We build exhibits for libraries and museums, hire them out and look after them ourselves. For children's reading rooms we need a small humanoid robot with a white head, which sits on its own bench, reads an open book, looks up and waves.

1. Five a year. Bought units and made parts together should cost under €16,000 per exhibit. There is no budget for tooling.
2. The proportions of a child 1.0 to 1.3 m tall. Head, hands and shoes are white; the machinery of body and limbs stays in view. The bench should look like household furniture.
3. 24 driven axes, shared between trunk, neck, arms and legs as you see fit. Each hand holds up to 0.1 kg at full reach. Fingers may be set by hand.
4. The book is a hardback, 316 by 190 mm when open, 0.42 kg. Each hand reaches all of its own page, and cannot shove the book off.
5. It stands free on a level floor, usually near a wall, with nothing fixed to the building. The bench with its fittings is at most 0.95 m long, and the robot sitting upright at most 1.05 m above the floor.
6. At most 25 kg complete and 8 kg for the robot alone, which comes off its bench with hand tools and by unplugging.
7. Visitors will sit down beside it: 1,000 N on the seat, 300 N against the back.
8. Stored motions, eight hours a day, in dry heated rooms with an attendant.
9. A 230 V socket and at most 310 W. Only extra-low voltage in the robot. A wiring fault must not set the bench alight.
10. An emergency stop in sight from the front, which one failed contact cannot defeat. When power goes, trunk and legs come to rest on something solid, and the attendant restarts without tools.

## Design

**What the sitting figure asks of its joints**

The robot never walks, so the bench carries the pelvis and the legs only have to lift themselves. I share the 24 axes as two in the waist, two in the neck, five in each arm (shoulder two, elbow, wrist two) and five in each leg (hip three, knee, ankle). The links add up to 1,147 mm from sole to crown, inside the child's range.

The loads come from limbs held level. I budget 0.65 kg for an arm with its centre 0.14 m out, which is 0.89 N m. The 0.1 kg in the hand sits 0.417 m out and adds 0.41, so a shoulder needs 1.30 N m. For a leg I take 0.53 kg at 0.12 m and 0.29 kg at 0.43 m: 1.85 N m at the hip.

At five a year I won't develop gearboxes. I buy bus servos with motor, reducer, encoder and driver in one case. One size everywhere would be simplest to stock, but it fails both ways. The medium size, rated 0.82 N m, can't lift the leg. The large one, rated 2.1, can't serve the wrists: two of them weigh 284 g more than two small ones and bring the shoulder to about 2.2 N m. So there are three sizes, 25 servos and 2.7 kg.

Axis by axis, needed against rated:
- Hip pitch: 1.85 of 2.1 N m, the tightest. Hip roll stands upright when the robot sits, so it carries almost no weight. Hip yaw swings the lower leg through 20°, under 0.2 of 0.82.
- Knee: 0.29 kg at 0.19 m is 0.54 of 0.82, plus a little for its spring. Ankle: under 0.1 of 0.82.
- Shoulder pitch and roll: 1.30 of 2.1. Elbow: about 0.29 for the forearm and 0.25 for the payload, 0.54 of 0.82.
- Wrist pitch and roll: 0.08 for the payload and about 0.04 for the hand, 0.12 of 0.19.
- Neck pitch: 0.45 kg at 0.12 m, bowed 45° in all, is 0.37 of 0.82. Neck yaw and waist yaw turn about nearly vertical axes and mostly fight friction.
- Waist pitch: two loaded arms held forward ask 2.6 N m alone, more than one large servo's 2.1. With the trunk leaning 10° and the head bowed it comes to about 3.6. Two large servos side by side give 4.2, driving the two cheeks of one wide yoke.

The current of every servo is capped at 30 % of stall, so a large one pushes with 3.2 N m at most. Five M2.5 screws on an 11 mm radius then share 290 N: 12 MPa at the holes of a yoke cheek, which yields near 190.

**A skeleton of sheet and tube**

The machinery is to be seen, so the structure is the appearance. The brackets are 2 mm 5052 aluminium, laser-cut, bent at one radius and anodised black. Sintered nylon yokes would save the bending, but with about a fortieth of the stiffness a cheek would have to be some 7 mm thick, and every joint about 10 mm wider. Limbs are 25 by 1 mm 6061 tube with turned plugs bonded in. The hip's 3.2 N m gives about 11 MPa at a tube's lead slot, 33 with its notch, where 6061-T6 lasts at about 95.

A yoke grips the servo's horn on one side and a free idler on the other. Its cheeks end in open forks, so a finished limb slides on from the side. Bends stray by 0.3 mm, so a yoke is 0.5 mm wider than horn and idler, and the idler slides out to meet its cheek.

Waist yaw and both shoulder pitches can't be gripped on both sides. There a crossed-roller bearing, 30 by 41 by 5, sits in a milled block around a turned hub. A pair of 7 mm ball bearings would stack 14 mm high. I put the ring at about 35 N m at rest, far above the waist's 3.6. But 100 N at the crown asks 48 of it, so a stronger ring has to be found before release. The hub goes on the horn first and centres the loose block; the block is tightened next, and last the servo in its slots, so servo and bearing don't fight. The hip yaws carry only the lower leg and get a cheaper 6804 ball bearing. Neck yaw and wrist roll run on the servos' own bearings.

Slim springs across each armpit and knee keep a light pull on the gears.

**White shells, guards and hands**

Head, hands and shoes are hollow or intricate. A mould for each would break the cost aim at this volume, so they are laser-sintered PA12, as are the black ribcage and pelvis guard. The head is two 2 mm shells on an inner frame; the face comes off by itself to reach the eyes and the small camera behind one of them.

Each hand has two fingers and a thumb, three segments each. Rubber washers under lock-nutted screws hold the pose.

**Bench and book**

The bench is mahogany. The rear seat board spans 720 mm between the side rails. With 1,000 N at its middle, and the 24 mm lead hole taken off its width, it sees 18 MPa, of the 75 or so at which mahogany breaks. The backrest is harder: I estimate 87 N m at the root of each rear leg's side rail. Two 6 mm dowels 14 mm apart would pull with 6.2 kN each on 264 mm² of glue, 24 MPa, which no glue line holds. So the side rails get 14 mm tenons, 42 mm long at the rear, good for about 130 N m by estimate. But visitors sit beside the robot, and 300 N over one leg asks 131. Rail and tenon must be deeper, unless the runners below are shown to take enough of it.

On its legs alone the bench would tip too easily: with nobody on the seat, about 40 N at the top of the back lifts the front legs, and about as much forward at the robot's head lifts the rear ones. So a mahogany runner, 940 mm long and 22 mm thick, lies on the floor along the outside of each end, glued and dowelled to both legs. It reaches 305 mm past them in front and behind, and falls from 50 mm high at the legs to 15 at its tips. The pieces sum to 20.5 kg, or 201 N, with their centre 0.455 m ahead of the rear tips and a little further from the front ones. That holds 91 N m, a child's push or pull of about 100 N at the crown. A sitter's 300 N at the top of the back asks 201 N m; the missing 110 come from 220 N of his weight on the seat, 0.5 m ahead of the rear tips, and whoever leans that hard has more there. If one runner took all of this, it would see 17 MPa and its glue on the rear leg about 5. Crossed grain may shear at less, so that joint needs bolts or a sum that clears it. Sideways the bench tips over a runner's outer edge, only 0.39 m from the centre at the supply's end: 78 N m, or about 85 N at the crown. The tips keep the back some 0.25 m off a wall.

The book stands on a small printed desk between the knees, held by two screws from below. The farthest point of a page, at the top of the spine, is about 383 mm from the shoulder; the arm reaches 464. The shoulder swings only outward, so the waist turns the trunk to bring a hand in to the spine.

**Power, and its loss**

With every servo at its cap the rail draws 22.4 A, and logic and relay coils 1.1 A more: 282 W at 12 V. A sealed 30 A supply hangs under the seat. Fuses and two relays in series sit in a closed steel box beside it, because the wood above would burn. Each contact of the stop button drops one relay. Ten fused chains keep every servo plug below its 3 A.

Seven leads cross the waist in one loop, clamped at chest and pelvis. The lower leg's lead runs along the hip's pitch axis, so its length doesn't change as the thigh lifts.

Brakes on 24 axes would cost weight and money, so I give the heavy parts somewhere to land. A tongue with two rubber pads hangs between the twin waist servos and stops the trunk at 5° back and 10° forward. A rest under each thigh stands 0.5 mm above the seat when the thigh is level. Arms and neck simply sink. Each start therefore reads the encoders and takes the hands out round the book before they come in over the page.

**Building and servicing it**

Bench first, with supply, power box and stop button. Then the pelvis on its steel seat plate, the legs and the pelvis guard, the chest with its servos and board, the ribcage, arms and head. Joints are zeroed on a service stand, and narrower seated limits are written in before the robot goes onto the bench. The book's stand and the book go on last, over the thighs. To free the robot, both come off first, by two screws each, and then four M6 bolts and two plugs.

**Check against the brief**

1. Cost: not costed. Bought servos in three sizes, one sheet thickness for the brackets, sintered nylon without moulds and ball bearings at the hips serve it, but all pieces have to be priced against the €16,000 before release.
2. Stature, colours, open machinery and a bench like furniture: met, 1,147 mm. Proportions: the head is a sixth of that high, like a child's, but 204 mm wide against about 140; it must be narrowed, or the buyer asked.
3. Axes: met, 24. Payload: met by the servos' ratings; the grip of the finger hinges is to be tested.
4. Book: fixing met, by two screws against a capped shoulder's 15 N. Reach: long enough for the far edge, with the waist turning; the near edge, where the arm must fold tightly, is to be tested.
5. Size: met, 845 mm from the right runner to the stop button and 918 mm at the crown. Standing free: met by the sum above, for a sitter's 300 N and, when nobody sits there, for about 100 N at the crown forward or backward and 85 sideways; the runners' glue is still open.
6. Mass: met. I budget 19.6 kg, 4.9 of it robot; summing the pieces brings the robot nearer 5.8, still under 8. It comes off with hand tools and two plugs, once book and stand are unscrewed.
7. Seat: met by the sum above; a side rail that takes all 1,000 N in the middle of its 230 mm sees about 16 MPa. Back: not shown for a push near one end; to be proof-loaded once its joint is settled. Children's fingers beside the moving robot: missed, for the reason given below.
8. Duty: to be tested, the hip pitch servos first.
9. Power: 310 W holds if the supply is 91 % efficient, to be measured; if it isn't, the current caps must come down. Only 12 V enters the robot. Fire: closed steel box and fuses, to be tested.
10. Stop: met, with two contacts and two relays, 0.6 m up on the bench's end. Rest without power: met for trunk and thighs; the lower legs hang, and a limp foot's toe may touch the floor. The restart needs no tools, but its way round the book is to be tested from every pose.

Weak spots still open: arms and neck have no brake, and a hand may land on the seat, or on a child: the arms need damping. The soles hang only a few millimetres above the floor, which must be level, and 1,000 N at its middle can bend the rear seat board by 6: the knees' seated limit must come down. More than about 100 N at the crown, or 85 sideways, can still tip the bench; the buyer has to say whether that will do, or it needs ballast. A foot can catch on the runners' tips, which must be bevelled and marked.

The gravest among children holds up the release. The open yokes can nip a finger, so the attendant has to keep hands away while it moves, which can't be done for every child on the seat. The yokes need clear covers that close their gaps in every pose, and the model below doesn't have them yet. Their shapes have to be worked out round each joint's sweep and its leads, and so has their weight: what they add on the legs comes on top of the hip's 1.85 of 2.1 N m.

design.py (build123d, millimetres) builds the pieces and their assembly, and ends with product, the parts list, where each made piece names the folder of its shop programs. Its other words: bodies: what moves as one, the first standing still; joins: how the copies of a body hold; joints: a tree, each at 0 in the pose drawn; stops: copies that meet at the end of a range; springs: their two ends; cables: drawn only; order: each copy with the way it comes from, and how far; show: about six seconds of the product at work; carries: the load of its use; yearly: how many are made in a year; spec: the ratings, loads, sizes and flows of such a product; drives: what moves each axis; tools: tool points with their payload. Part 1 of 4:

FILE: design.py
"""Reading humanoid: a child-sized exhibition robot with 24 driven axes, seated on its bench behind an open book."""
import functools
import math
from bisect import bisect
from collections import defaultdict, namedtuple
from itertools import accumulate

from build123d import *


# ---------------------------------------------------------------- pose, in degrees from the upright robot with hanging arms
RIGHT, LEFT = -1, 1
SIDES = {RIGHT: "right", LEFT: "left"}
TRUNK_POSE = {"waist yaw": 0, "waist pitch": 2, "neck yaw": -2, "neck pitch": 23}
LIMB_POSE = {
    RIGHT: {"shoulder pitch": -1, "shoulder roll": 15, "elbow": 100, "wrist roll": 43, "wrist pitch": 14,
            "hip pitch": 91, "hip roll": 0, "hip yaw": -4, "knee": 70, "ankle": 2},
    LEFT: {"shoulder pitch": 0, "shoulder roll": 20, "elbow": 92, "wrist roll": 100, "wrist pitch": 3,
           "hip pitch": 90, "hip roll": 1, "hip yaw": -3, "knee": 82, "ankle": 11}}
FINGER_POSE = {RIGHT: {"outer finger": (-2, 16, 40), "inner finger": (21, 36, 14), "thumb": (4, 15, 15)},
               LEFT: {"outer finger": (3, 60, 5), "inner finger": (8, 19, 17), "thumb": (-6, -5, 5)}}
# Controller limits (low, high) and working speed in degrees a second
LIMITS = {"waist yaw": (-30, 30, 30), "waist pitch": (-5, 10, 20), "neck yaw": (-60, 60, 60), "neck pitch": (-15, 35, 60),
          "shoulder pitch": (-20, 120, 60), "shoulder roll": (0, 80, 60), "elbow": (0, 120, 90),
          "wrist roll": (-90, 110, 90), "wrist pitch": (-60, 60, 90),
          "hip pitch": (0, 100, 30), "hip roll": (-5, 25, 30), "hip yaw": (-20, 20, 30), "knee": (0, 110, 60), "ankle": (-30, 30, 60)}
# The whole ranges serve on the service stand, where the joints are zeroed. Before the robot goes onto its bench, these narrower
# limits are written into the servos, so that no command drives a thigh into the seat or a shoe into the floor
SEATED_LIMITS = {"hip pitch": (90, 100), "knee": (0, 82), "ankle": (-30, 11)}

# ---------------------------------------------------------------- bus servos, X-series pattern
# The shaft is z with the horn up, and the tail points to -y. nose, tail: from the shaft to the ends of the case.
# side_rows, side_pitch: tapped holes in both flanks. face_pitch, face_rows: tapped holes in both faces.
Servo = namedtuple("Servo", "name width nose tail depth horn_d horn_t boss_d circle horn_holes horn_screw case_screw "
                            "side_rows side_pitch face_pitch face_rows socket_y grams rated stall")
LARGE = Servo("Large", 33.5, 13.75, 44.75, 44, 26, 2.5, 10, 22, 8, 2.5, 2.5, (-4, -36), 16, 27, (-41.5,), -22, 165, 2.1, 10.6)
MEDIUM = Servo("Medium", 28.5, 11.25, 35.25, 34, 20.5, 2, 8, 16, 8, 2, 2.5, (-4, -28), 12, 22, (8, -32), -18, 82, 0.82, 4.1)
SMALL = Servo("Small", 20, 9.5, 24.5, 23, 16, 3, 5, 12, 4, 2, 2, (-2,), 12, 14, (-21.5,), -13, 23, 0.19, 0.93)
STALL_AMPS, CURRENT_LIMIT = {LARGE: 4.4, MEDIUM: 2.3, SMALL: 0.8}, 0.3  # the limit, a share of stall, is set in every servo
# The servos on each lead from the bus board, of which hip, lower leg and arm come twice; none asks more of a plug than its 3 A
CHAINS = {"hip": (LARGE, LARGE), "lower leg": (MEDIUM, MEDIUM, MEDIUM), "arm": (LARGE, MEDIUM, SMALL, SMALL),
          "shoulder pitch": (LARGE, LARGE), "waist pitch": (LARGE, LARGE), "waist yaw": (LARGE,), "neck": (MEDIUM, MEDIUM)}
CHAIN_AMPS = {name: CURRENT_LIMIT * sum(STALL_AMPS[size] for size in chain) for name, chain in CHAINS.items()}
SERVO_AMPS = sum(CHAIN_AMPS.values()) + sum(CHAIN_AMPS[name] for name in ("hip", "lower leg", "arm"))
HORN_SUNK, SERVO_PLAY, SERVO_TAP = 2.5, 0.05, 4.5
LEAD_IN = 0.4  # chamfer on cases, horns, idlers, pilots and seats
CASE_SEAM, CASE_LINE = 4, 0.4  # the seams of a case's two covers: from its faces, and their width and depth
NAME_PLATE = {MEDIUM: (-16, 16, 16), SMALL: (-11, 12, 8)}  # recess in each flank: middle, length, width
SMALL_GRIP = 2  # under the M2x6 screws, which go two diameters into the small servo's plastic case
SOCKET = (6, 10, 7)  # keyed three-pin socket at each rear edge of the case

# ---------------------------------------------------------------- fasteners
PITCH = {2: 0.4, 2.5: 0.45, 3: 0.5, 4: 0.7, 6: 1, 22: 1.5}
CLEAR = {2: 2.2, 2.5: 2.7, 3: 3.4, 4: 4.5, 6: 6.6}
CAP_HEAD = {2: (3.8, 1.5), 2.5: (4.5, 2), 3: (5.5, 2.5), 4: (7, 3), 6: (10, 5)}  # ISO 4762: head, key
FORMING_PILOT = 2.3  # for the 2.9 screws that cut their thread in nylon
INSERT_LENGTH = 4
NYLON_PLAY = 0.5  # between a sintered piece and what goes into it
CLINCH_HOLE, CLINCH_SHANK, CLINCH_BODY = 4.2, 0.9, (6.3, 1.5)  # self-clinching nuts and standoffs, M2.5 and M3
NUT_M2 = (4, 1.6, 2.2)  # ISO 10511 lock nut: across flats, height of the hexagon, height in all

# ---------------------------------------------------------------- bent brackets
SHEET, BEND_R, CORNER_GAP = 2, 2, 0.5
REACH = 30  # from a joint's axis to the web of its yoke
SHOULDER_REACH, WRIST_REACH = 40, 17
FORK_TIP, LONG_FORK_TIP = 3.4, 14  # how far an open fork reaches past its axis
YOKE_WIDTH = {LARGE: (30, 28.6), MEDIUM: (25, 22.2), SMALL: (20, 18.2)}  # at the web, at the fork
CRADLE_GAP = 6  # room for screw heads behind a servo
# The width between two bends strays by 0.3. A yoke lies on its horn and is wider than its servo by YOKE_PLAY: the idler slides
# out on its stub to meet the other cheek, so the output bearing takes no end load. A cradle is wider by twice CHEEK_PLAY,
# which its screws draw in
YOKE_PLAY, CHEEK_PLAY = 0.5, 0.2
SERVO_FLOAT = 0.5  # each way along its shaft, in slots, where a bearing or a second servo decides a servo's place
LIP_UP, LIP_LENGTH, LIP_WIDTH = 27, 22, 44
SHOULDER_POST = (12, 32)  # spring post: out from the web, down from the axis

# ---------------------------------------------------------------- limbs
TUBE_D, TUBE_WALL = 25, 1  # drawn tube
UPPER_ARM_TUBE, FOREARM_TUBE, THIGH_TUBE, SHIN_TUBE = 76, 72, 53, 163
SLOT_WIDTH, SLOT_LENGTH = 9, 16
# Lead slots: middle from the tube's upper end, and direction about its axis
TUBE_SLOTS = {"Upper arm tube": ((34, 180),), "Forearm tube": ((22, 180), (50, 0)), "Thigh tube": ((31, 180),), "Shin tube": ((141, 0),)}
BOND_LINE = 0.2  # of epoxy round each plug; it takes up the scatter of the tube's drawn bore, 22.7 to 23.3
PLUG_FLANGE, PLUG_SPIGOT, PLUG_D, PLUG_BORE = 2, 12, TUBE_D - 2 * (TUBE_WALL + BOND_LINE), 7
PILOT_D, PILOT_LENGTH, PILOT_HOLE, PLUG_CIRCLE, PLUG_TAP = 10, 1.8, 10.2, 18, 6
CROSS_SCREW = 6  # from each end of a tube, on its rear side
COLLAR_D, COLLAR_BORE, COLLAR_HEIGHT, EAR_WIDTH, EAR_END, SLIT = 31, TUBE_D + 0.05, 14, 10, 27, 1
CLAMP_X, CLAMP_PITCH, COLLAR_POST = 18.4, 7.2, 23
ARM_COLLAR, SHIN_COLLAR = 72, 57
POST_GROOVE = {"Short spring post": 7, "Middle spring post": 12, "Long spring post": 23}
POST_NECK, POST_HEAD, POST_FREE = 3, 7, 5
GUIDE, GUIDE_ARCH, GUIDE_WALL = (23, 6, 1.5), (9.5, 7.5), 1.5
SPRING_D, SPRING_WIRE, SPRING_COILS, SPRING_FREE = 6.5, 0.4, 42, 29
WRIST_FLOOR, WRIST_WALL = 6, 3
REST, REST_DROP = (20, 20, 6), 42.5  # the thigh's rest, and how far it reaches behind the thigh's axis

# ---------------------------------------------------------------- support bearings: crossed rollers at waist and shoulders, 6804 at the hips' yaw
# split: outside of the inner ring. seat: from the horn to the hub's shoulder. grip: under the hub's sunk screws. bracket_screw: its length.
Support = namedtuple("Support", "name servo bore d width split hub_d seat hub_length grip bracket_screw")
TRUNK_SUPPORT = Support("Bearing", LARGE, 30, 41, 5, 35, 32.5, 7, 19.5, 8, 8)
HIP_SUPPORT = Support("Hip bearing", MEDIUM, 20, 32, 7, 23.8, 23.5, 7, 11, 8.5, 6)
RING_PRESS, RING_PROUD = 0.01, 0.1  # both rings of a crossed-roller bearing stand proud of their seats, so that the retainers clamp them
HUB_SCREW, HUB_WAY, HUB_SOCKET, HUB_PLAY, HUB_TAP = 12, 6, 2.5, 0.02, 7  # the socket is bored H7 for the horn's boss
HUB_NOSE = (14, 0.3, SHEET + RING_PROUD)  # reaches through the inner retainer to that boss: diameter, and from and to above the horn
BLOCK = (62, 52, LARGE.horn_t + TRUNK_SUPPORT.seat - SERVO_FLOAT - RING_PROUD)
BLOCK_R, BLOCK_THROAT, BLOCK_HOLES, BLOCK_SEAT = 5, 37, (53, 36), TRUNK_SUPPORT.width - RING_PROUD
HIP_BLOCK_D, HIP_BLOCK_HEIGHT, HIP_BLOCK_THROAT, HIP_BLOCK_GAP = 38, 9.5, 29, 1
HIP_BLOCK_ROWS, HIP_BLOCK_TAP, HIP_BLOCK_CORE, FLOAT_HOLE = (-21, -31), 5, 7.5, 3

# ---------------------------------------------------------------- lengths of the links
UPPER_ARM = LARGE.tail + CRADLE_GAP + SHEET + 2 * PLUG_FLANGE + UPPER_ARM_TUBE + SHEET + REACH
WRIST_SOCKET_AT = MEDIUM.tail + CRADLE_GAP + SHEET + PLUG_FLANGE + FOREARM_TUBE
FOREARM = WRIST_SOCKET_AT + WRIST_FLOOR + SMALL.depth + SMALL.horn_t + SHEET + WRIST_REACH
HIP_LINK = REACH + SHEET + LARGE.width / 2
HIP_OFFSET = -sum(LARGE.side_rows) / 2
THIGH_CRADLE_AT = REACH + SHEET + 2 * PLUG_FLANGE + THIGH_TUBE
THIGH = THIGH_CRADLE_AT + 2 * (SHEET + CRADLE_GAP) + MEDIUM.depth + MEDIUM.horn_t + HIP_SUPPORT.hub_length + MEDIUM.tail
SHIN = REACH + 2 * SHEET + 2 * PLUG_FLANGE + SHIN_TUBE + CRADLE_GAP + MEDIUM.tail

# ---------------------------------------------------------------- trunk; pelvis heights count from the hip axis, chest heights from the waist axis
HIP_X, HIP_Z, HIP_Y = 149, 315, 85
ROBOT_Y = -2
WAIST_UP, WAIST_Y = 188, 36
WAIST_WEB = WAIST_UP - LARGE.tail - BEND_R - SHEET
YAW_FACE = WAIST_WEB - TRUNK_SUPPORT.hub_length - LARGE.horn_t
STOP_TONGUE, TONGUE_BAR, PAD, PAD_SUNK, PAD_DROP = (28, 12), 6, (8, 3), 0.8, 36.5  # the waist's stop and its two rubber pads
FRAME_IN = LARGE.width / 2  # the frame plates lie on the flanks of the large servos
FRAME_OUT = FRAME_IN + SHEET
FLANGE_HOLE = BLOCK_HOLES[0] / 2
FLANGE_END = FLANGE_HOLE + 5
PELVIS_FOOT, PELVIS_COLUMN, PELVIS_ARM = 50, 44, (30, 46, 102)  # half widths; hip arms from, to, half span
FOOT_SCREW_Y, FLOOR_SCREW_Y = (-44, -30, 30, 44), 42
# Windows in the frame plates: middles (y, z), width, height, corner radius
PELVIS_WINDOW = ([(0, 12)], 40, 60, 10)
SOCKET_WINDOWS, SERVO_WINDOWS = ([(-24, 108), (24, 108)], 32, 16, 3), ([(-36, 139), (36, 139)], 30, 16, 3)
SEAT_PLATE, SEAT_BOLTS, LEAD_HOLE, SEAT_GROMMET = (100, 104, 6), (80, 70), 24, 25  # the plugs pass the hole in the seat
POWER_LEAD_Y, CONTROL_LEAD_Y = 3.5, -4  # in the seat's grommet
SHOULDER_UP, SHOULDER_FACE = 128, 62
SHOULDER_Y = SHOULDER_FACE + LARGE.horn_t + TRUNK_SUPPORT.hub_length + SHEET + SHOULDER_REACH
CHEST_FLOOR, CHEST_TOP, CHEST_HALF = REACH + SHEET, 160, 55
NECK_UP = 198
NECK_SERVO = NECK_UP - REACH - SHEET - MEDIUM.horn_t - MEDIUM.depth / 2
NECK_SEAT_TOP, NECK_SEAT_PLATE, NECK_SEAT_DROP, NECK_SEAT_HALF = NECK_SERVO - MEDIUM.depth / 2, 5, 30, 15
NECK_SPINE, NECK_SEAT_SCREWS, PLUG_ROOM = 7.5, (10, 25), 2  # half width between the sockets, screws below the top, room round a plug
BOARD, BOARD_HOLES, BOARD_UP, BOARD_GAP = (92, 48, 1.6), (44, 41), 63, 6
CHAIN_ROWS, CHAIN_TOP = (-16.8, -5.6, 5.6, 16.8), 12  # four chain sockets at each end of the board and two on its top edge
INLET_AT, CONTROL_AT, HOST_AT = (0, -8.5), (-18, -8.5), (0, 1.5)  # sockets on its back, in the chest plates' windows
# The board's smoked cover: outside, sheet, and its skirts' gaps to the board, at the ends for the wires and along the sides; notch for a socket
COVER, COVER_SHEET, COVER_GAPS, SOCKET_NOTCH = (95, 49), 1, (5, 0.5), (11, 7.5)
PILLAR = (10, 4, 6)  # under the cover: length, flats, threads

CAGE_X, CAGE_Z, CAGE_BASE, CAGE_R, CAGE_FLARE = -7, (22, 188), (108, 152), 25, 2.5
CAGE_TOP_R, CAGE_FOOT_R, RIB = 28, 11, 3
CAGE_ROWS = ((36, 87), (97, 149))  # windows from, to
CAGE_COLUMN, CAGE_CORNER, CAGE_COLLAR = (5, 42), (52, 21), 159
CAGE_DECK, CAGE_FLANK, CAGE_WAIST = (-27, 25), (-26, -5), (45, 67)  # windows along x; half sizes of the waist opening
CAGE_BACK_WINDOWS = [(-16, 12, 100, 120), (-16, 16, CAGE_COLLAR + 3, 178)]
# The lower posts of the ribcage share a screw with the shoulder servos
CAGE_POST_Y, CAGE_POST_Z = SHOULDER_FACE - (LARGE.depth + LARGE.side_pitch) / 2, (SHOULDER_UP + LARGE.side_rows[1], 154)
POST_SEAT, POST_D = 43.5, 8
# Pairs of lugs with bright screws stand above and below the middle rib: heights, diameter and depth; x, y and direction of each pair
LUG_Z, LUG, BREAST_LUG, CORNER_LUG = (86, 98), (7, 6), (50.5, 23, 0), (40, 73, 50)
BREAST, BREAST_WINDOW = (84, 97, 133), ([(0, 117)], 72, 16, 2)  # the plate behind the upper windows: width, from, to
NECK_HOLE, HUB_HOLE, SEAM = 58, 38, 0.8
GUARD_Z, GUARD_BASE, GUARD_R, GUARD_TAPER, GUARD_TOP_R = (65, 134), (112, 172), 28, 6, 16
GUARD_FRONT, GUARD_FLANK, GUARD_DECK = (5, 54), (5, 38), (26, 45)  # windows from, to
GUARD_POST = (34, 69.5)
HIP_COVER = (27, 44, 58)
HIP_COVER_WALL, HIP_COVER_SEAT = 2, 21
COMPUTER, COMPUTER_HOLES, COMPUTER_UP, COMPUTER_X = (85, 56, 1.6), ((-39, 19), 49), 106, -72
COMPUTER_PORTS, USB_AT, HEADER_AT = 44.5, (18, 12), (9, 24.5, 12)
CASE, CASE_WALL, CASE_BACK, CASE_SEAT = (94, 66), 2, -101, 26

# ---------------------------------------------------------------- head; heights count from the neck's pitch axis
# Rows: height, half width, back, front, fullness (front, back), place of the widest line
HEAD_ROWS = [(27, 53, -69, 72, (1.9, 2.3), -30), (32, 70, -83, 75, (1.9, 2.3), -33), (41, 88, -96, 78, (1.9, 2.3), -35),
             (56, 100, -103, 80, (2, 2.3), -35), (78, 102, -102, 83, (2.1, 2.4), -28), (100, 100, -97, 88, (2.2, 2.4), -19),
             (124, 96, -91, 96, (2.3, 2.4), -11), (217, 93, -86, 101, (2.4, 2.4), -7)]
CROWN, HEAD_WALL, HEAD_RIM, GROOVE = 69, 2, 1.6, (1.2, 0.6)
BROW, FACE_SEAM = 148, 38
BROW_CREASE, CREASE_WIDTH = [(0, 109), (14, 111), (36, 112), (54, 110), (66, 105)], 1.6  # over the eyes, from the nose outward: y, z
SKULL_GROOVES = ((BROW, FACE_SEAM), (186, 20), (127, 5), (110, 25))  # height, front end
NAPE_GROOVE = (-63, 60, SKULL_GROOVES[2][0])  # down behind each ear: x, from, to
EYE, EYE_AT, EYE_TURN, EYE_SUNK, EYE_DOME = (34, 22), (79, 42, 96), (21, 13), 3, 5
NOSE_BASE, NOSE = 73, [(56, 78, 7), (61, 86, 9), (67, 93, 10), (74, 93, 9), (84, 91, 8), (96, 88, 7), (108, 86, 7)]  # height, ridge, half width
CAMERA, CAMERA_IN_EYE, PUPIL = (7, 18), 4.3, 3
FRAME_Z, FRAME_BAR, SKULL_BAR = 98, 9, (20, 84)  # the skull's bar: x, half length
FACE_SCREW, STRUT_X = (50, 62), -39
NAPE_X, NAPE_SCREWS = -82, ((-28, FRAME_Z), (28, FRAME_Z), (0, 70))
HEAD_PAD = MEDIUM.tail + CRADLE_GAP + SHEET

# ---------------------------------------------------------------- hands and shoes
FINGER, FORK, KNUCKLE_GAP = 15, 7, 8.9
SEGMENTS = {"Root segment": 30, "Middle segment": 25, "Fingertip": 22}
KNUCKLE, THUMB_ROOT, THUMB_CLOSED = (4, 17.5, -54), (-31, 0, -40), 45
HINGE_SINK, HINGE_HOLE, NUT_POCKET = 1.8, 2.4, NUT_M2[0] + 0.1
BAND, BAND_SUNK, BAND_AT = (1, 1.6), 0.5, (-3.6, -10.6)  # rubber ring at each knuckle: section, groove, where it crosses back and inside
FRICTION_WASHER, WASHER_SQUEEZE = (9, 3.2, 1.5), 0.25
WASHER_SEAT = FORK / 2 - FRICTION_WASHER[2] + WASHER_SQUEEZE
PALM_X, PALM_RELIEF = -11, (1, 6)
# Rows: along the foot, half width, top above the sole
SHOE_ROWS = [(-39, 27, 36), (0, 29, 37), (28, 31, 36), (55, 33, 31), (66, 34, 33), (102, 33, 33)]
SHOE_HEIGHT, SHOE_WALL, TOE_CAP, TOE_ROUND, HEEL_ROUND = 34, 2, 55, 27, 12
SHOE_LINE, WELT = (1.6, 0.8), 14  # width and depth of the toe cap's and the welt's lines; the welt's height
SOLE, POWDER_HOLES = (24, 24, 4), (-24, 35, 75)

# ---------------------------------------------------------------- bench, book and supply
BENCH_LENGTH, BENCH_DEPTH, SEAT_Z, BACK_Z, LEAN = 780, 330, 272, 671, 8.5
PLANK, LEG, RAIL, SEAT_JOINT, SEAT_GAP = 22, (50, 30), 30, 200, 2
RUNNER = (940, 50, 15)  # on the floor outside each end's legs, against tipping: length, height at the legs and at the tips
SEAT_UNDER = SEAT_Z - PLANK
RAIL_Z, LEG_Y = SEAT_UNDER - RAIL / 2, (BENCH_LENGTH - LEG[1]) / 2
BACK_BOARDS, BACK_GAP = 3, 1
BACK_PITCH = (BACK_Z - SEAT_Z) / BACK_BOARDS
DOWEL_D, DOWEL_LENGTH, DOWEL_PITCH = 6, 28, 14
# The side rails are tenoned into the legs. An adult who leans back with 300 N asks 87 N m of a rear tenon, which bears about 130,
# and up to 38 of a front one, which bears about 80. Thickness, edge radius, play for the glue and at the end; height and length of each
TENON, TENON_R, TENON_PLAY, MORTISE_END = 14, 5.5, 0.1, 1
REAR_TENON, FRONT_TENON = (RAIL, 42), (24, 34)
BOOK, BOOK_AT, BOOK_TILT, BOOK_BOARD, PAGES = (190, 316), (359, 3, 414), 13, 3, 11
STAND_AT, STAND_D, STAND_FOOT, STEM_D, DESK = (290, 34), 80, 6, 30, (150, 170, 3)
STAND_SCREW, STEM_AT, DESK_RIB, BOOK_SCREW_Y = 29, -25, (3, 16), 55
SUPPLY, SUPPLY_AT, SUPPLY_HOLES = (110, 260, 48), (125, 196), (80, 248)
BOX_WALL, BOX_EAR, EAR_SCREW = 3, (20, 15, 4), 8  # the stop box's wall and ears, and their screws from the wall
STOP_BOX, STOP_Z, STOP_HOLE = (44, 44, 16), 600, 25  # on the bench's left end, over a hole through the rear leg
STOP_LEAD_Y, BACK_CLIPS, SEAT_CLIPS = 330, (500, 330), (240, 20, -200)  # its lead, and the clips' heights and places in y
POWER_BOX, POWER_AT, POWER_SHEET, POWER_STANDOFF = (84, 98, 40), (125, -150), 1, 8  # under the seat
LID_SKIRT, LID_GAP, LID_SCREWS = 14, 0.5, (56, 8)  # the walls end short of the lid's bends; pitch of the screws, and how far under the seat
POWER_BOARD, POWER_HOLES, POWER_PLUG_X = (76, 90, 1.6), (68, 82), 20
MAIN_FUSE_AT, FUSE_PEG = (-19, 16), 2.4  # the blade fuse's holder and the hole for its peg

# ---------------------------------------------------------------- leads: diameters, and the widest bend in diameters
BUS_LEAD, POWER_LEAD, CONTROL_LEAD, DATA_LEAD, MAINS_LEAD, WIDEST_BEND = 2.6, 6.5, 4, 3.5, 7, 14
GROMMET_SQUEEZE, LEAD_GRIP = 0.4, 0.2  # of a grommet in its hole, and of a lead in a strain relief
CLIP_AXIS = 3.6  # of a clipped lead, above the wood
# Seven leads cross the waist side by side, in a loop behind it, between a clamp on the chest and one on the pelvis: y and diameter
WAIST_LEADS = {"right hip": (-20, BUS_LEAD), "right lower leg": (-15, BUS_LEAD), "control": (-8, CONTROL_LEAD), "power": (1, POWER_LEAD),
               "waist yaw": (10, BUS_LEAD), "left lower leg": (15, BUS_LEAD), "left hip": (20, BUS_LEAD)}
JAW, JAW_SCREW_Y, JAW_GRIP, JAW_SQUEEZE = (10, 62, 10), 26, 7, 0.4  # a clamp's jaw, its screws, their grip, and the squeeze on a lead
CHEST_CLAMP, PELVIS_CLAMP = (-40, 25), (-41, 30)  # x and z of the leads in each
LOOP_START, LOOP_TOP, LOOP_FOOT = 4, (-88, -32), -82  # the loop's corners: z on the chest, x and z on the waist, x on the pelvis
SADDLE_FOOT, SADDLE_SCREW = (8, 88, 12), (38, 19)  # on the rear pelvis plate; y and z of its screws
# The lower leg's lead lies along the hip's pitch axis, and leaves it between two screws of the idler, through a P-clip on the yoke
P_CLIP, P_CLIP_FROM_AXIS, P_CLIP_TURN = (6, 8, 1), 21, 180 / LARGE.horn_holes  # width, screw to lead, strap
COIL_AT, COIL_R, COIL_TURNS = (15, -90), 115, 4

X, Y, Z = Vector(1, 0, 0), Vector(0, 1, 0), Vector(0, 0, 1)
ON_BASE = (Align.CENTER, Align.CENTER, Align.MIN)
UNDER = (Align.CENTER, Align.CENTER, Align.MAX)
UPWARD = (Align.CENTER, Align.MIN)


def grid(along_x, along_y):
    return [(i * along_x / 2, j * along_y / 2) for i in (-1, 1) for j in (-1, 1)]


def circle(diameter, count, start=0, step=None):
    turns = [math.radians(start + k * (step or 360 / count)) for k in range(count)]
    return [(diameter / 2 * math.cos(t), diameter / 2 * math.sin(t)) for t in turns]


def facing(point, way, x=None):
    """A place at the point whose z points that way."""
    return Location(Plane(origin=point, x_dir=x, z_dir=way))


def bore(places, diameter, depth):
    """Holes that go in from each place, against its z."""
    with Locations(*places):
        Cylinder(diameter / 2, depth, align=UNDER, mode=Mode.SUBTRACT)


PLUG_HOLES = circle(PLUG_CIRCLE, 4, 45)


# ================================================================ smooth bodies
def section(z, half, back, front, fullness, widest):
    """A level outline, symmetric in y. Fullness (front, back): 2 is an ellipse, 6 nearly square."""
    edges = []
    for high, power in zip((front - widest, back - widest), fullness):
        turns = [k * math.pi / 400 for k in range(401)]
        rise = [abs(math.sin(t)) ** (2 / power) if 0 < k < 400 else 0 for k, t in enumerate(turns)]
        fine = [Vector(widest + high * r, half * math.copysign(abs(math.cos(t)) ** (2 / power), math.cos(t)), z) for t, r in zip(turns, rise)]
        run = [0, *accumulate((b - a).length for a, b in zip(fine, fine[1:]))]
        spots = [(bisect(run, s := run[-1] * k / 12) - 1, s) for k in range(1, 12)]
        points = [fine[0], *(fine[i] + (fine[i + 1] - fine[i]) * ((s - run[i]) / (run[i + 1] - run[i])) for i, s in spots), fine[-1]]
        ways = [Vector(way * high, 0, 0).normalized() * (run[-1] / 12) for way in (1, -1)]
        edges.append(Edge.make_spline(points, ways, parameters=list(range(13)), scale=False))
    return Wire(edges)


def rounded(row, depth, dome):
    """Rows that close an end over depth: as a dome, or flat with an edge of that radius."""
    z, half, back, front, fullness, widest = row
    out = []
    for f in (0.08, 0.2, 0.3, 0.4, 0.5, 0.6, 0.7, 0.8, 0.87, 0.93, 0.97, 0.99, 1):
        scale_by, edge = (f, 0) if dome else (1, abs(depth) * (1 - f))
        out.append((z + depth * (1 - math.sqrt(1 - f * f)), half * scale_by - edge,
                    widest + (back - widest) * scale_by + edge * (widest - back) / (front - back),
                    widest + (front - widest) * scale_by - edge, fullness, widest))
    return out


def even(rows, count=26):
    """Rows at even steps, on curves that pass through the given ones and never overshoot them."""
    flat = [(*r[:4], *r[4], r[5]) for r in rows]
    steps = [math.hypot(b[0] - a[0], max(abs(v - u) for u, v in zip(a[1:4], b[1:4]))) for a, b in zip(flat, flat[1:])]
    rates = [[(v - u) / h for u, v in zip(a, b)] for a, b, h in zip(flat, flat[1:], steps)]
    slopes = [rates[0], *([2 * p * q / (p + q) if p * q > 0 else 0 for p, q in zip(a, b)] for a, b in zip(rates, rates[1:])), rates[-1]]
    out = []
    for i in range(count):
        s, k = i * sum(steps) / (count - 1), 0
        while k < len(steps) - 1 and s > steps[k]:
            s, k = s - steps[k], k + 1
        t, h = s / steps[k], steps[k]
        r = [(1 + 2 * t) * (1 - t) ** 2 * a + t * (1 - t) ** 2 * h * p + t * t * (3 - 2 * t) * b + t * t * (t - 1) * h * q
             for a, b, p, q in zip(flat[k], flat[k + 1], slopes[k], slopes[k + 1])]
        out.append((*r[:4], (r[4], r[5]), r[6]))
    return out


def smooth(rows, wall, dome, foot=None, at=Plane.XY):
    """A loft along z with a domed top and an open or flat foot. With a wall: the room inside it."""
    def slope(k, i):
        a, b = rows[max(k - 1, 0)], rows[min(k + 1, len(rows) - 1)]
        return (b[i] - a[i]) / (b[0] - a[0])

    rows = [(r[0], *(r[i] + way * wall * math.hypot(1, slope(k, i)) for i, way in ((1, -1), (2, 1), (3, -1))), *r[4:]) for k, r in enumerate(rows)]
    top = rounded((rows[-1][0] - wall, *rows[-1][1:]), wall - dome, True)[::-1]
    if foot:
        first = rounded((rows[0][0] + wall, *rows[0][1:]), foot - wall, False)
    else:
        first = [(rows[0][0] - 0.3 * bool(wall), *rows[0][1:])]
    return Solid.make_loft([at * section(*r) for r in even(first + rows[1:-1] + top)])


# ================================================================ bought units and fasteners
def across(servo):
    """Over horn and idler."""
    return servo.depth + 2 * servo.horn_t


def side_holes(servo):
    return [facing((s * servo.width / 2, y, k * servo.side_pitch / 2), s * X) for s in (-1, 1) for y in servo.side_rows for k in (-1, 1)]


def face_holes(servo, rows=None):
    return [facing((k * servo.face_pitch / 2, y, s * servo.depth / 2), s * Z) for s in (-1, 1) for y in rows or servo.face_rows for k in (-1, 1)]


def horn_holes(servo):
    return [Pos(x, y, across(servo) / 2) for x, y in circle(servo.circle, servo.horn_holes)]


def horn_tap(servo):
    return min(servo.horn_t + HORN_SUNK - 0.5, SERVO_TAP)


def make_servo_case(servo):
    half, length = servo.depth / 2, servo.nose + servo.tail
    with BuildPart() as case:
        with Locations((0, (servo.nose - servo.tail) / 2, 0)):
            Box(servo.width, length, servo.depth)
        chamfer(case.edges().filter_by(Axis.Z), 1.5)
        chamfer(case.edges().filter_by(Plane.XY), LEAD_IN)
        with BuildSketch(*(Plane.XY.offset(s * (half - CASE_SEAM)) for s in (-1, 1))):
            with Locations((0, (servo.nose - servo.tail) / 2)):
                Rectangle(servo.width + 1, length + 1)
                RectangleRounded(servo.width - 2 * CASE_LINE, length - 2 * CASE_LINE, 2.5, mode=Mode.SUBTRACT)
        extrude(amount=CASE_LINE / 2, both=True, mode=Mode.SUBTRACT)
        # Seats of horn and idler, the output bore and the idler's stub
        bore([facing((0, 0, s * half), s * Z) for s in (-1, 1)], servo.horn_d + 0.6, HORN_SUNK + SERVO_PLAY)
        bore([Pos(0, 0, half)], servo.boss_d, half)
        with Locations((0, 0, -across(servo) / 2)):
            Cylinder(servo.boss_d / 2 + 1, servo.horn_t + HORN_SUNK + 1, align=ON_BASE)
        with Locations([(s * (servo.width - SOCKET[0]) / 2, servo.socket_y, SOCKET[2] / 2 - half) for s in (-1, 1)]):
            Box(*SOCKET, mode=Mode.SUBTRACT)
        if servo is LARGE:  # cooling ribs along both flanks
            with Locations([(s * servo.width / 2, -17, z) for s in (-1, 1) for z in (-4, 0, 4, 13)]):
                Box(1.6, 46, 2, mode=Mode.SUBTRACT)
        else:
            middle, *plate = NAME_PLATE[servo]
            with Locations([(s * servo.width / 2, middle, 0) for s in (-1, 1)]):
                Box(2 * CASE_LINE, *plate, mode=Mode.SUBTRACT)
        if servo is SMALL:  # a second, shallow pair of holes in each flank
            bore([Pos(0, 2 * (middle - servo.side_rows[0]), 0) * hole for hole in side_holes(servo)], 1.6, 1.5)
        bore(side_holes(servo) + face_holes(servo), servo.case_screw, SERVO_TAP)
    return case.part


def make_servo_horn(servo):
    top = across(servo) / 2
    with BuildPart() as horn:
        with Locations((0, 0, top)):
            Cylinder(servo.horn_d / 2, servo.horn_t + HORN_SUNK, align=UNDER)
            chamfer(horn.edges().sort_by(Axis.Z)[-1], LEAD_IN)
            Cylinder(servo.boss_d / 2 - SERVO_PLAY, top - 1, align=UNDER)
            Cylinder(servo.boss_d / 2, SHEET, align=ON_BASE)
        bore(horn_holes(servo), servo.horn_screw, horn_tap(servo))
        bore([Pos(0, 0, top + SHEET)], servo.boss_d / 3, 1.5)
    return horn.part


def make_servo_idler(servo):
    with BuildPart() as idler:
        with Locations((0, 0, across(servo) / 2)):
            Cylinder(servo.horn_d / 2, servo.horn_t + HORN_SUNK, align=UNDER)
        chamfer(idler.edges().sort_by(Axis.Z)[-1], LEAD_IN)
        Hole(servo.boss_d / 2 + 1 + SERVO_PLAY)
        bore(horn_holes(servo), servo.horn_screw, horn_tap(servo))
    return idler.part


def make_cap_screw(d, length):
    head, key = CAP_HEAD[d]
    with BuildPart() as screw:
        Cylinder(head / 2, d, align=ON_BASE)
        Cylinder(d / 2, length, align=UNDER)
        with BuildSketch(Plane.XY.offset(d)):
            RegularPolygon(key / 2, 6, major_radius=False)
        extrude(amount=-0.55 * d, mode=Mode.SUBTRACT)
    return screw.part


def make_button_screw(d, length):
    head, height = 1.9 * d, 0.55 * d
    with BuildPart() as screw:
        with BuildSketch(Plane.XZ):
            Polygon((0, -length), (d / 2, -length), (d / 2, 0), (head / 2, 0), (head / 2, 0.25),
                    (0.36 * head, 0.7 * height), (0.22 * head, height), (0, height), align=None)
        revolve()
        with BuildSketch(Plane.XY.offset(height)):
            RegularPolygon(d / 3, 6, major_radius=False)
        extrude(amount=-0.6 * height, mode=Mode.SUBTRACT)
    return screw.part


def make_forming_screw(d, length):
    head, height = 1.9 * d, 0.83 * d
    with BuildPart() as screw:
        with BuildSketch(Plane.XZ):
            Polygon((0, -length), (0.1 * d, -length), (d / 2, 0.8 * d - length), (d / 2, 0), (head / 2, 0),
                    (head / 2, 0.58 * height), (head / 3, height), (0, height), align=None)
        revolve()
    return screw.part


def make_wood_screw(d, length):
    with BuildPart() as screw:
        with BuildSketch(Plane.XZ):
            Polygon((0, -length), (0.15, -length), (d / 2, 1.2 * d - length), (d / 2, -d / 2), (d, 0), (0, 0), align=None)
        revolve()
    return screw.part


def make_ring(outside, inside, height, align=ON_BASE):
    with BuildPart() as ring:
        Cylinder(outside / 2, height, align=align)
        Hole(inside / 2)
    return ring.part


def make_outer_ring(support):
    return make_ring(support.d, support.split + 0.1, support.width)


def make_inner_ring(support):
    return make_ring(support.split, support.bore, support.width)


def make_lock_nut():
    with BuildPart() as nut:
        with BuildSketch():
            RegularPolygon(NUT_M2[0] / 2, 6, major_radius=False)
        extrude(amount=NUT_M2[1])
        Cylinder(0.45 * NUT_M2[0], NUT_M2[2], align=ON_BASE)
        Hole(1)
    return nut.part


def make_clinch_nut(d):
    with BuildPart() as nut:
        Cylinder(CLINCH_BODY[0] / 2, CLINCH_BODY[1], align=ON_BASE)
        Cylinder(CLINCH_HOLE / 2, CLINCH_SHANK, align=UNDER)
        Hole(d / 2)
    return nut.part


def make_grommet(hole, length, ways):
    """A rubber sleeve with a collar on z = 0. ways: y and diameter of each lead's bore."""
    with BuildPart() as grommet:
        Cylinder(hole / 2 + 1, 0.8, align=ON_BASE)
        Cylinder((hole + GROMMET_SQUEEZE) / 2, length, align=UNDER)
        for y, diameter in ways:
            with Locations((0, y)):
                Hole(diameter / 2)
    return grommet.part


def make_pad():
    """Self-adhesive rubber pad; the face that sticks is z = 0."""
    with BuildPart() as pad:
        Cone(0.42 * PAD[0], PAD[0] / 2, PAD[1], align=UNDER)
    return pad.part


def make_lead_clip():
    """Self-adhesive saddle on z = 0, for a lead along x."""
    with BuildPart() as clip:
        Box(16, 16, 1.5, align=ON_BASE)
        Box(8, CONTROL_LEAD + 3, CONTROL_LEAD + 3, align=ON_BASE)
        bore([facing((4, 0, CLIP_AXIS), X)], CONTROL_LEAD, 8)
        with Locations((0, 0, CLIP_AXIS)):
            Box(8, CONTROL_LEAD - 1.5, CONTROL_LEAD, align=ON_BASE, mode=Mode.SUBTRACT)
    return clip.part


P_CLIP_AXIS = BUS_LEAD / 2 + P_CLIP[2]


def make_p_clip():
    """Stands on z = 0 with its screw at the origin, and grips a lead along x."""
    width, offset, strap = P_CLIP
    with BuildPart() as clip:
        Cylinder(width / 2, 2 * strap, align=ON_BASE)
        Box(width, offset, 2 * strap, align=(Align.CENTER, Align.MIN, Align.MIN))
        with Locations(facing((0, offset, P_CLIP_AXIS), X)):
            Cylinder(P_CLIP_AXIS, width)
            Cylinder((BUS_LEAD - LEAD_GRIP) / 2, width, mode=Mode.SUBTRACT)
        Hole(CLEAR[2.5] / 2)
    return clip.part


def make_pillar():
    """Hexagon pillar with an M2.5 stud below z = 0 and an M2.5 thread in its top."""
    length, flats, thread = PILLAR
    with BuildPart() as pillar:
        with BuildSketch():
            RegularPolygon(flats / 2, 6, major_radius=False)
        extrude(amount=length)
        Cylinder(2.5 / 2, thread, align=UNDER)
        bore([Pos(0, 0, length)], 2.5, thread)
    return pillar.part


def make_spring_post(groove):
    """Hexagon spring anchor with an M2.5 stud; the hook lies on its neck, behind the head."""
    with BuildPart() as post:
        with BuildSketch():
            RegularPolygon(2.5, 6, major_radius=False)
        extrude(amount=groove - POST_FREE)
        Cylinder(2.5 / 2, 5, align=UNDER)
        Cylinder(POST_NECK / 2, groove + POST_FREE, align=ON_BASE)
        with Locations((0, 0, groove + POST_FREE)):
            Cylinder(POST_HEAD / 2, 1.2, align=ON_BASE)
    return post.part


def make_spring(length):
    return make_ring(SPRING_D, SPRING_D - 2 * SPRING_WIRE, length)


def make_dowel():
    with BuildPart() as dowel:
        Cylinder(DOWEL_D / 2 - 0.03, DOWEL_LENGTH)
        chamfer(dowel.edges().filter_by(GeomType.CIRCLE), 0.8)
    return dowel.part


def make_camera():
    with BuildPart() as camera:
        Cylinder(CAMERA[0] / 2, CAMERA[1], align=UNDER)
    return camera.part


def computer_holes():
    return [(x, k * COMPUTER_HOLES[1] / 2) for x in COMPUTER_HOLES[0] for k in (-1, 1)]


def make_computer():
    with BuildPart() as computer:
        with BuildSketch():
            RectangleRounded(*COMPUTER[:2], 3)
            with Locations(computer_holes()):
                Circle(CLEAR[2.5] / 2, mode=Mode.SUBTRACT)
        extrude(amount=COMPUTER[2])
        # Network and USB sockets, pin header, processor with its sink
        for x, y, size in ((COMPUTER_PORTS, -18, (21, 15, 13)), (COMPUTER_PORTS, 0, (17, 13, 15)), (COMPUTER_PORTS, USB_AT[0], (17, 13, 15)),
                           (15, HEADER_AT[1], (50, 5, 8)), (-5, 0, (15, 15, 7))):
            with Locations((x, y, COMPUTER[2])):
                Box(*size, align=(Align.MAX, Align.CENTER, Align.MIN))
    return computer.part


def make_supply():
    with BuildPart() as supply:
        Box(SUPPLY[0], SUPPLY[1], 3, align=UNDER)
        Box(SUPPLY[0], SUPPLY[1] - 28, SUPPLY[2], align=UNDER)
        with Locations([facing((x, y, -3), -Z) for x, y in grid(*SUPPLY_HOLES)]):
            CounterSinkHole(CLEAR[4] / 2, 4, counter_sink_angle=90)
        with Locations([facing((0, s * (SUPPLY[1] / 2 - 14), -SUPPLY[2] / 2), s * Y) for s in (-1, 1)]):  # cord glands
            Cylinder(8, 12, align=ON_BASE)
    return supply.part


def make_mains_plug():
    with BuildPart() as plug:
        with BuildSketch(Plane.YZ):
            Circle(18)
        extrude(amount=-22)
        with BuildSketch(Plane.YZ.offset(-22)):
            Circle(15)
        extrude(amount=-28, taper=16)
        with BuildSketch(Plane.YZ):
            with GridLocations(19, 1, 2, 1):  # CEE 7/7 pins
                Circle(2.4)
        extrude(amount=19)
    return plug.part


def make_stop_button():
    """Latching mushroom button for a 22 panel hole; the panel's face is z = 0."""
    with BuildPart() as button:
        with BuildSketch(Plane.XZ):
            Polygon((0, -34), (10.5, -34), (10.5, -12), (11, -12), (11, 0), (14.5, 0), (14.5, 6), (9, 6), (9, 14), (19, 14), (19, 21), (13, 26), (0, 27), align=None)
        revolve()
    return button.part


BOOK_SCREWS = [facing((0, s * BOOK_SCREW_Y, 0), -Z) for s in (-1, 1)]  # from below, into the glued block of pages


def make_book_cover():
    with BuildPart() as cover:
        Box(*BOOK, BOOK_BOARD, align=ON_BASE)
        bore(BOOK_SCREWS, FORMING_PILOT, BOOK_BOARD)
    return cover.part


def make_book_pages():
    edge = BOOK[1] / 2 - 3
    with BuildPart() as pages:
        with BuildSketch(Plane.YZ):
            with BuildLine():
                for s in (-1, 1):
                    Spline((0, 2), (s * 0.12 * edge, 0.75 * PAGES), (s * 0.35 * edge, PAGES), (s * 0.7 * edge, 0.55 * PAGES), (s * edge, 2))
                Polyline((-edge, 2), (-edge, 0), (edge, 0), (edge, 2))
            make_face()
        extrude(amount=BOOK[0] / 2 - 3, both=True)
        bore(BOOK_SCREWS, FORMING_PILOT, PAGES - 3)
    return pages.part


# ================================================================ bent brackets: the web lies on z = 0, the cheeks stand at +y and -y
def channel(inside, outline, shift=0):
    """A U of sheet, cut to the outline of its cheeks (a sketch in x and z), with its middle at y = shift."""
    with BuildPart() as bent:
        with BuildSketch(Plane.YZ):
            with Locations((shift, 0)):
                RectangleRounded(inside + 2 * SHEET, 200, BEND_R + SHEET, align=UPWARD)
            with Locations((shift, SHEET)):
                RectangleRounded(inside, 200, BEND_R, align=UPWARD, mode=Mode.SUBTRACT)
        extrude(amount=100, both=True)
        extrude(Plane.XZ * outline, amount=100, both=True, mode=Mode.INTERSECT)
    return bent.part


def tray(size, heights, sheet):
    """A floor with four walls, bent at a radius of one thickness. heights: of the walls at the ends of x, which lap the corners, and of y."""
    run = 2 * sheet
    walls = ((Plane.XZ, size[0], size[1], size[1], heights[0]), (Plane.YZ, size[1], size[0], size[0] - 2 * (sheet + CORNER_GAP), heights[1]))
    with BuildPart() as bent:
        for plane, span, length, lap, height in walls:
            with BuildSketch(plane):
                RectangleRounded(span, 200, run, align=UPWARD)
                with Locations((0, sheet)):
                    RectangleRounded(span - 2 * sheet, 200, sheet, align=UPWARD, mode=Mode.SUBTRACT)
                Rectangle(span, height, align=UPWARD, mode=Mode.INTERSECT)
            extrude(amount=length / 2 - run, both=True)
            with BuildSketch(plane):
                with Locations([(s * (span - sheet) / 2, run + sheet / 2) for s in (-1, 1)]):
                    Rectangle(sheet, height - run - sheet / 2, align=UPWARD)
            extrude(amount=lap / 2, both=True)
    return bent.part


def fork_channel(servo, outline):
    """The horn's cheek is at +y; the play lies on the idler's side."""
    return channel(across(servo) + YOKE_PLAY, outline, -YOKE_PLAY / 2)


def cradle_channel(case, outline):
    return channel(case + 2 * CHEEK_PLAY, outline)


def fork_holes(servo):
    """The half of the horn's holes that a fork covers; -y is toward the web."""
    return circle(servo.circle, servo.horn_holes // 2 + 1, 180, 360 / servo.horn_holes)


def fork_cheek(servo, reach, left, right, straight=8, past=FORK_TIP):
    """Outline of a cheek that ends in an open fork round the horn's boss."""
    axis, tip = SHEET + reach, YOKE_WIDTH[servo][1] / 2
    with BuildSketch() as cheek:
        Polygon((-left, 0), (right, 0), (right, straight), (tip, axis - 3), (tip, axis + past), (-tip, axis + past), (-tip, axis - 3), (-left, straight), align=None)
        with Locations((0, axis + past)):
            SlotCenterToCenter(2 * past, servo.boss_d + 0.4, rotation=90, mode=Mode.SUBTRACT)
        fillet(cheek.vertices().group_by(Axis.Y)[-1], 4 if past == LONG_FORK_TIP else 1.5)
        with Locations([(x, axis + y) for x, y in fork_holes(servo)]):
            Circle(CLEAR[servo.horn_screw] / 2, mode=Mode.SUBTRACT)
    return cheek.sketch


def strap_cheek(start, end, height, holes, slotted=False):
    with BuildSketch() as cheek:
        Polygon((start, 0), (end, 0), (end, height), (start, height), align=None)
        fillet(cheek.vertices().group_by(Axis.Y)[-1], 2.5)
        with Locations(holes):
            if slotted:
                SlotCenterToCenter(2 * SERVO_FLOAT, CLEAR[2.5], mode=Mode.SUBTRACT)
            else:
                Circle(CLEAR[2.5] / 2, mode=Mode.SUBTRACT)
    return cheek.sketch


def web_holes(points, diameter):
    bore([Pos(x, y, SHEET) for x, y in points], diameter, SHEET)


def plug_pattern():
    web_holes([(0, 0)], PILOT_HOLE)
    web_holes(PLUG_HOLES, CLEAR[2.5])


def horn_pattern(servo):
    web_holes(circle(servo.circle, 4), CLEAR[servo.horn_screw])


HIP_WEB_HOLES = grid(LARGE.side_pitch, LARGE.side_rows[0] - LARGE.side_rows[1])
P_CLIP_NUT = facing((0, -across(LARGE) / 2 - YOKE_PLAY, SHEET + REACH - P_CLIP_FROM_AXIS), Y)  # inside the idler's cheek


def make_large_yoke():
    half = YOKE_WIDTH[LARGE][0] / 2
    with BuildPart() as yoke:
        add(fork_channel(LARGE, fork_cheek(LARGE, REACH, half, half, past=LONG_FORK_TIP)))
        plug_pattern()
        web_holes(HIP_WEB_HOLES, CLEAR[2.5])
        bore([P_CLIP_NUT], CLINCH_HOLE, SHEET)
    return yoke.part


def make_medium_yoke():
    half = YOKE_WIDTH[MEDIUM][0] / 2
    with BuildPart() as yoke:
        add(fork_channel(MEDIUM, fork_cheek(MEDIUM, REACH, half, half)))
        plug_pattern()
        horn_pattern(MEDIUM)
    return yoke.part


def make_wrist_yoke():
    half = YOKE_WIDTH[SMALL][0] / 2
    with BuildPart() as yoke:
        add(fork_channel(SMALL, fork_cheek(SMALL, WRIST_REACH, half, half)))
        web_holes([(0, 0)], SMALL.boss_d + 0.2)
        horn_pattern(SMALL)
    return yoke.part


def shoulder_post_holes():
    """On the inner faces of the cheeks, where the nut sits."""
    return [facing((-SHOULDER_POST[1], s * (across(LARGE) + YOKE_PLAY) / 2, SHOULDER_POST[0]), -s * Y) for s in (-1, 1)]


def make_shoulder_yoke():
    """Up is +x. The cheeks reach down to the spring post, and a lip covers the roll servo."""
    half = YOKE_WIDTH[LARGE][0] / 2
    with BuildPart() as yoke:
        add(channel(across(LARGE) + YOKE_PLAY, fork_cheek(LARGE, SHOULDER_REACH, SHOULDER_POST[1] + 5, half, SHOULDER_POST[0] + 5)))
        with BuildSketch(Plane.XZ) as lip:
            Polygon((half, 0), (LIP_UP, 0), (LIP_UP, LIP_LENGTH), (LIP_UP - SHEET, LIP_LENGTH), (LIP_UP - SHEET, SHEET), (half, SHEET), align=None)
            fillet(lip.vertices().sort_by_distance((LIP_UP, 0))[0], BEND_R + SHEET)
            fillet(lip.vertices().sort_by_distance((LIP_UP - SHEET, SHEET))[0], BEND_R)
        extrude(amount=LIP_WIDTH / 2, both=True)
        fillet(yoke.edges().filter_by(Axis.X).filter_by_position(Axis.Z, LIP_LENGTH - 0.1, LIP_LENGTH + 0.1), 3)
        bore([facing((LIP_UP, s * 12, 10.5), X) for s in (-1, 1)], CLEAR[2.5], SHEET)
        web_holes([(0, 0)], PILOT_HOLE)
        horn_pattern(LARGE)
        bore(shoulder_post_holes(), CLINCH_HOLE, SHEET)
    return yoke.part

def tail_cradle(servo):
    row = SHEET + CRADLE_GAP + servo.tail + servo.face_rows[-1]
    holes = [(s * servo.face_pitch / 2, row) for s in (-1, 1)]
    return cradle_channel(servo.depth, strap_cheek(-servo.width / 2, servo.width / 2, row + 4.5, holes))


def make_large_cradle():
    with BuildPart() as cradle:
        add(tail_cradle(LARGE))
        plug_pattern()
    return cradle.part


def make_medium_cradle():
    with BuildPart() as cradle:
        add(tail_cradle(MEDIUM))
        plug_pattern()
        horn_pattern(MEDIUM)
    return cradle.part


def make_thigh_cradle():
    """Holds the hip's yaw servo by its flanks, with the shaft on the tube's axis. Two arms reach on past it and carry the bearing block."""
    middle = SHEET + CRADLE_GAP + MEDIUM.depth / 2
    holes = [(row, middle + k * MEDIUM.side_pitch / 2) for row in MEDIUM.side_rows for k in (-1, 1)]
    block = middle + MEDIUM.depth / 2 + HIP_BLOCK_GAP + HIP_BLOCK_HEIGHT / 2
    top, arm, end = holes[1][1] + 4, HIP_BLOCK_ROWS[0] + 4.5, block + 4.5
    with BuildSketch() as cheek:
        Polygon((-MEDIUM.tail, 0), (TUBE_D / 2, 0), (TUBE_D / 2, top), (arm, top), (arm, end), (-MEDIUM.tail, end), align=None)
        fillet(cheek.vertices().filter_by_position(Axis.Y, 1, end + 1), 2.5)
        for points, diameter in ((holes, CLEAR[2.5]), ([(row, block) for row in HIP_BLOCK_ROWS], FLOAT_HOLE)):
            with Locations(points):
                Circle(diameter / 2, mode=Mode.SUBTRACT)
    with BuildPart() as cradle:
        add(cradle_channel(MEDIUM.width, cheek.sketch))
        plug_pattern()
        with BuildSketch(Plane.XZ):  # leaves the sockets free
            with Locations((-TUBE_D / 2, SHEET + CRADLE_GAP + SOCKET[2])):
                RectangleRounded(40, 30, 2, align=(Align.MAX, Align.MAX))
        extrude(amount=MEDIUM.width, both=True, mode=Mode.SUBTRACT)
    return cradle.part


def make_waist_cradle():
    """A channel along x that carries the twin pitch servos on the waist hub. They stand pushed together in their slots while the
    yoke goes on, and slide out to its cheeks before they are tightened."""
    row = SHEET + BEND_R + LARGE.tail + LARGE.side_rows[1]
    holes = [(s * WAIST_Y + k * LARGE.side_pitch / 2, row) for s in (-1, 1) for k in (-1, 1)]
    end = WAIST_Y + LARGE.depth / 2
    with BuildPart() as cradle:
        add(cradle_channel(LARGE.width, strap_cheek(-end, end, row + 4.5, holes, slotted=True)))
        web_holes([(0, 0)], PILOT_HOLE)
        web_holes(circle(LARGE.circle, 4, 45), CLEAR[2.5])
    return cradle.part


FLOOR_HOLES, TONGUE_HOLES = grid(2 * FLANGE_HOLE, 2 * FLOOR_SCREW_Y), [(s * FLANGE_HOLE, 0) for s in (-1, 1)]


def make_waist_yoke():
    """The floor of the chest; each cheek is driven by one of the twin servos."""
    with BuildPart() as yoke:
        add(channel(2 * WAIST_Y + across(LARGE), fork_cheek(LARGE, REACH, FLANGE_END, FLANGE_END, 10, LONG_FORK_TIP)))
        web_holes(FLOOR_HOLES, CLINCH_HOLE)
        web_holes(TONGUE_HOLES, CLEAR[3])
        with BuildSketch():
            RectangleRounded(24, 96, 8)
        extrude(amount=SHEET, mode=Mode.SUBTRACT)
    return yoke.part


# ================================================================ frame plates: the web stands at +x, the flanges turn outward
def flange(edge, inward, width):
    """A flange with its bend. edge: a point (y, z) in the middle of its outer face's line; inward: toward the web's middle."""
    across_web = Vector(0, *inward)
    plane = Plane(origin=(0, *edge), x_dir=X, z_dir=X.cross(across_web))
    run = BEND_R + SHEET
    with BuildPart() as bent:
        with BuildSketch(plane) as section_of:
            Polygon((FRAME_IN, 0), (FLANGE_END, 0), (FLANGE_END, SHEET), (FRAME_OUT, SHEET), (FRAME_OUT, 2 * run), (FRAME_IN, 2 * run), align=None)
            fillet(section_of.vertices().sort_by_distance((FRAME_IN, 0))[0], run)
            fillet(section_of.vertices().sort_by_distance((FRAME_OUT, SHEET))[0], BEND_R)
        extrude(amount=width / 2, both=True)
        fillet(bent.faces().sort_by(Axis.X)[-1].edges().sort_by(SortBy.LENGTH)[:2], 3)
    return bent.part


def plate_holes(points, diameter):
    bore([facing((FRAME_OUT, y, z), X) for y, z in points], diameter, SHEET)


def plate_slots(points, turn):
    with BuildSketch(Plane.YZ.offset(FRAME_IN)) as slots:
        with Locations(points):
            SlotCenterToCenter(2 * SERVO_FLOAT, CLEAR[2.5], rotation=turn)
    extrude(slots.sketch, amount=SHEET, mode=Mode.SUBTRACT)


def plate_windows(middles, width, height, radius):
    with Locations(middles):
        RectangleRounded(width, height, radius, mode=Mode.SUBTRACT)


def both_sides(points):
    return [(s * y, z) for y, z in points for s in (-1, 1)]


PELVIS_TOP, CHEST_SIDE = YAW_FACE + SERVO_FLOAT, SHOULDER_FACE + SERVO_FLOAT  # the flanges hold the bearing blocks clear of the servos
PELVIS_BASE = SEAT_Z + SEAT_PLATE[2] - HIP_Z
FOOT_HOLES = [Pos(FLANGE_HOLE, y, PELVIS_BASE + SHEET) for y in FOOT_SCREW_Y]
HIP_SERVO_HOLES = both_sides([(HIP_Y + k * LARGE.side_pitch / 2, -LARGE.side_rows[1]) for k in (-1, 1)])
YAW_SERVO_HOLES = both_sides([(row, YAW_FACE - LARGE.depth / 2 + k * LARGE.side_pitch / 2) for row in LARGE.side_rows for k in (-1, 1)])
PELVIS_NUTS = {"Clinch nut M2.5": [facing((FRAME_IN, y, z), -X) for y, z in both_sides([GUARD_POST])],
               "Clinch nut M3": [facing((FLANGE_HOLE, s * BLOCK_HOLES[1] / 2, PELVIS_TOP - SHEET), -Z) for s in (-1, 1)]}
SADDLE_NUTS = [facing((FRAME_IN, y, z), -X) for y, z in both_sides([SADDLE_SCREW])]  # set in the rear plate only


def make_pelvis_plate():
    low, high, span = PELVIS_ARM
    run = BEND_R + SHEET
    right = [(PELVIS_FOOT, PELVIS_BASE + run), (PELVIS_FOOT, low), (span, low), (span, high), (PELVIS_COLUMN, high + 14), (PELVIS_COLUMN, PELVIS_TOP - 2 * run)]
    with BuildPart() as plate:
        with BuildSketch(Plane.YZ.offset(FRAME_IN)) as web:
            Polygon(*right, *[(-y, z) for y, z in right[::-1]], align=None)
            fillet(web.vertices().filter_by_position(Axis.Y, 0, YAW_FACE), 4)
            plate_windows(*PELVIS_WINDOW)
        extrude(amount=SHEET)
        add(flange((0, PELVIS_BASE), (0, 1), 2 * PELVIS_FOOT))
        add(flange((0, PELVIS_TOP), (0, -1), BLOCK[1]))
        plate_holes(HIP_SERVO_HOLES, CLEAR[2.5])
        plate_slots(YAW_SERVO_HOLES, 90)
        bore(FOOT_HOLES, CLEAR[3], SHEET)
        for holes in (*PELVIS_NUTS.values(), SADDLE_NUTS):
            bore(holes, CLINCH_HOLE, SHEET)
    return plate.part


SHOULDER_SERVO_HOLES = both_sides([(SHOULDER_FACE - LARGE.depth / 2 + k * LARGE.side_pitch / 2, SHOULDER_UP + row) for row in LARGE.side_rows for k in (-1, 1)])
NECK_SEAT_HOLES = [(0, NECK_SEAT_TOP - drop) for drop in NECK_SEAT_SCREWS]
BOARD_POSTS = [facing((FRAME_OUT, y, BOARD_UP + z), X) for y, z in grid(*BOARD_HOLES)]
BOARD_FRAME = facing((FRAME_OUT + BOARD_GAP, 0, BOARD_UP), X, Y)
CAGE_POSTS = both_sides([(CAGE_POST_Y, z) for z in CAGE_POST_Z])
CHEST_NUTS = {"Clinch nut M2.5": [facing((FRAME_IN, s * CAGE_POST_Y, CAGE_POST_Z[1]), -X) for s in (-1, 1)],
              "Clinch nut M3": [facing((FLANGE_HOLE, s * (CHEST_SIDE - SHEET), SHOULDER_UP + k * BLOCK_HOLES[1] / 2), -s * Y) for s in (-1, 1) for k in (-1, 1)]
              + [Pos(*TONGUE_HOLES[1], CHEST_FLOOR + SHEET)]}
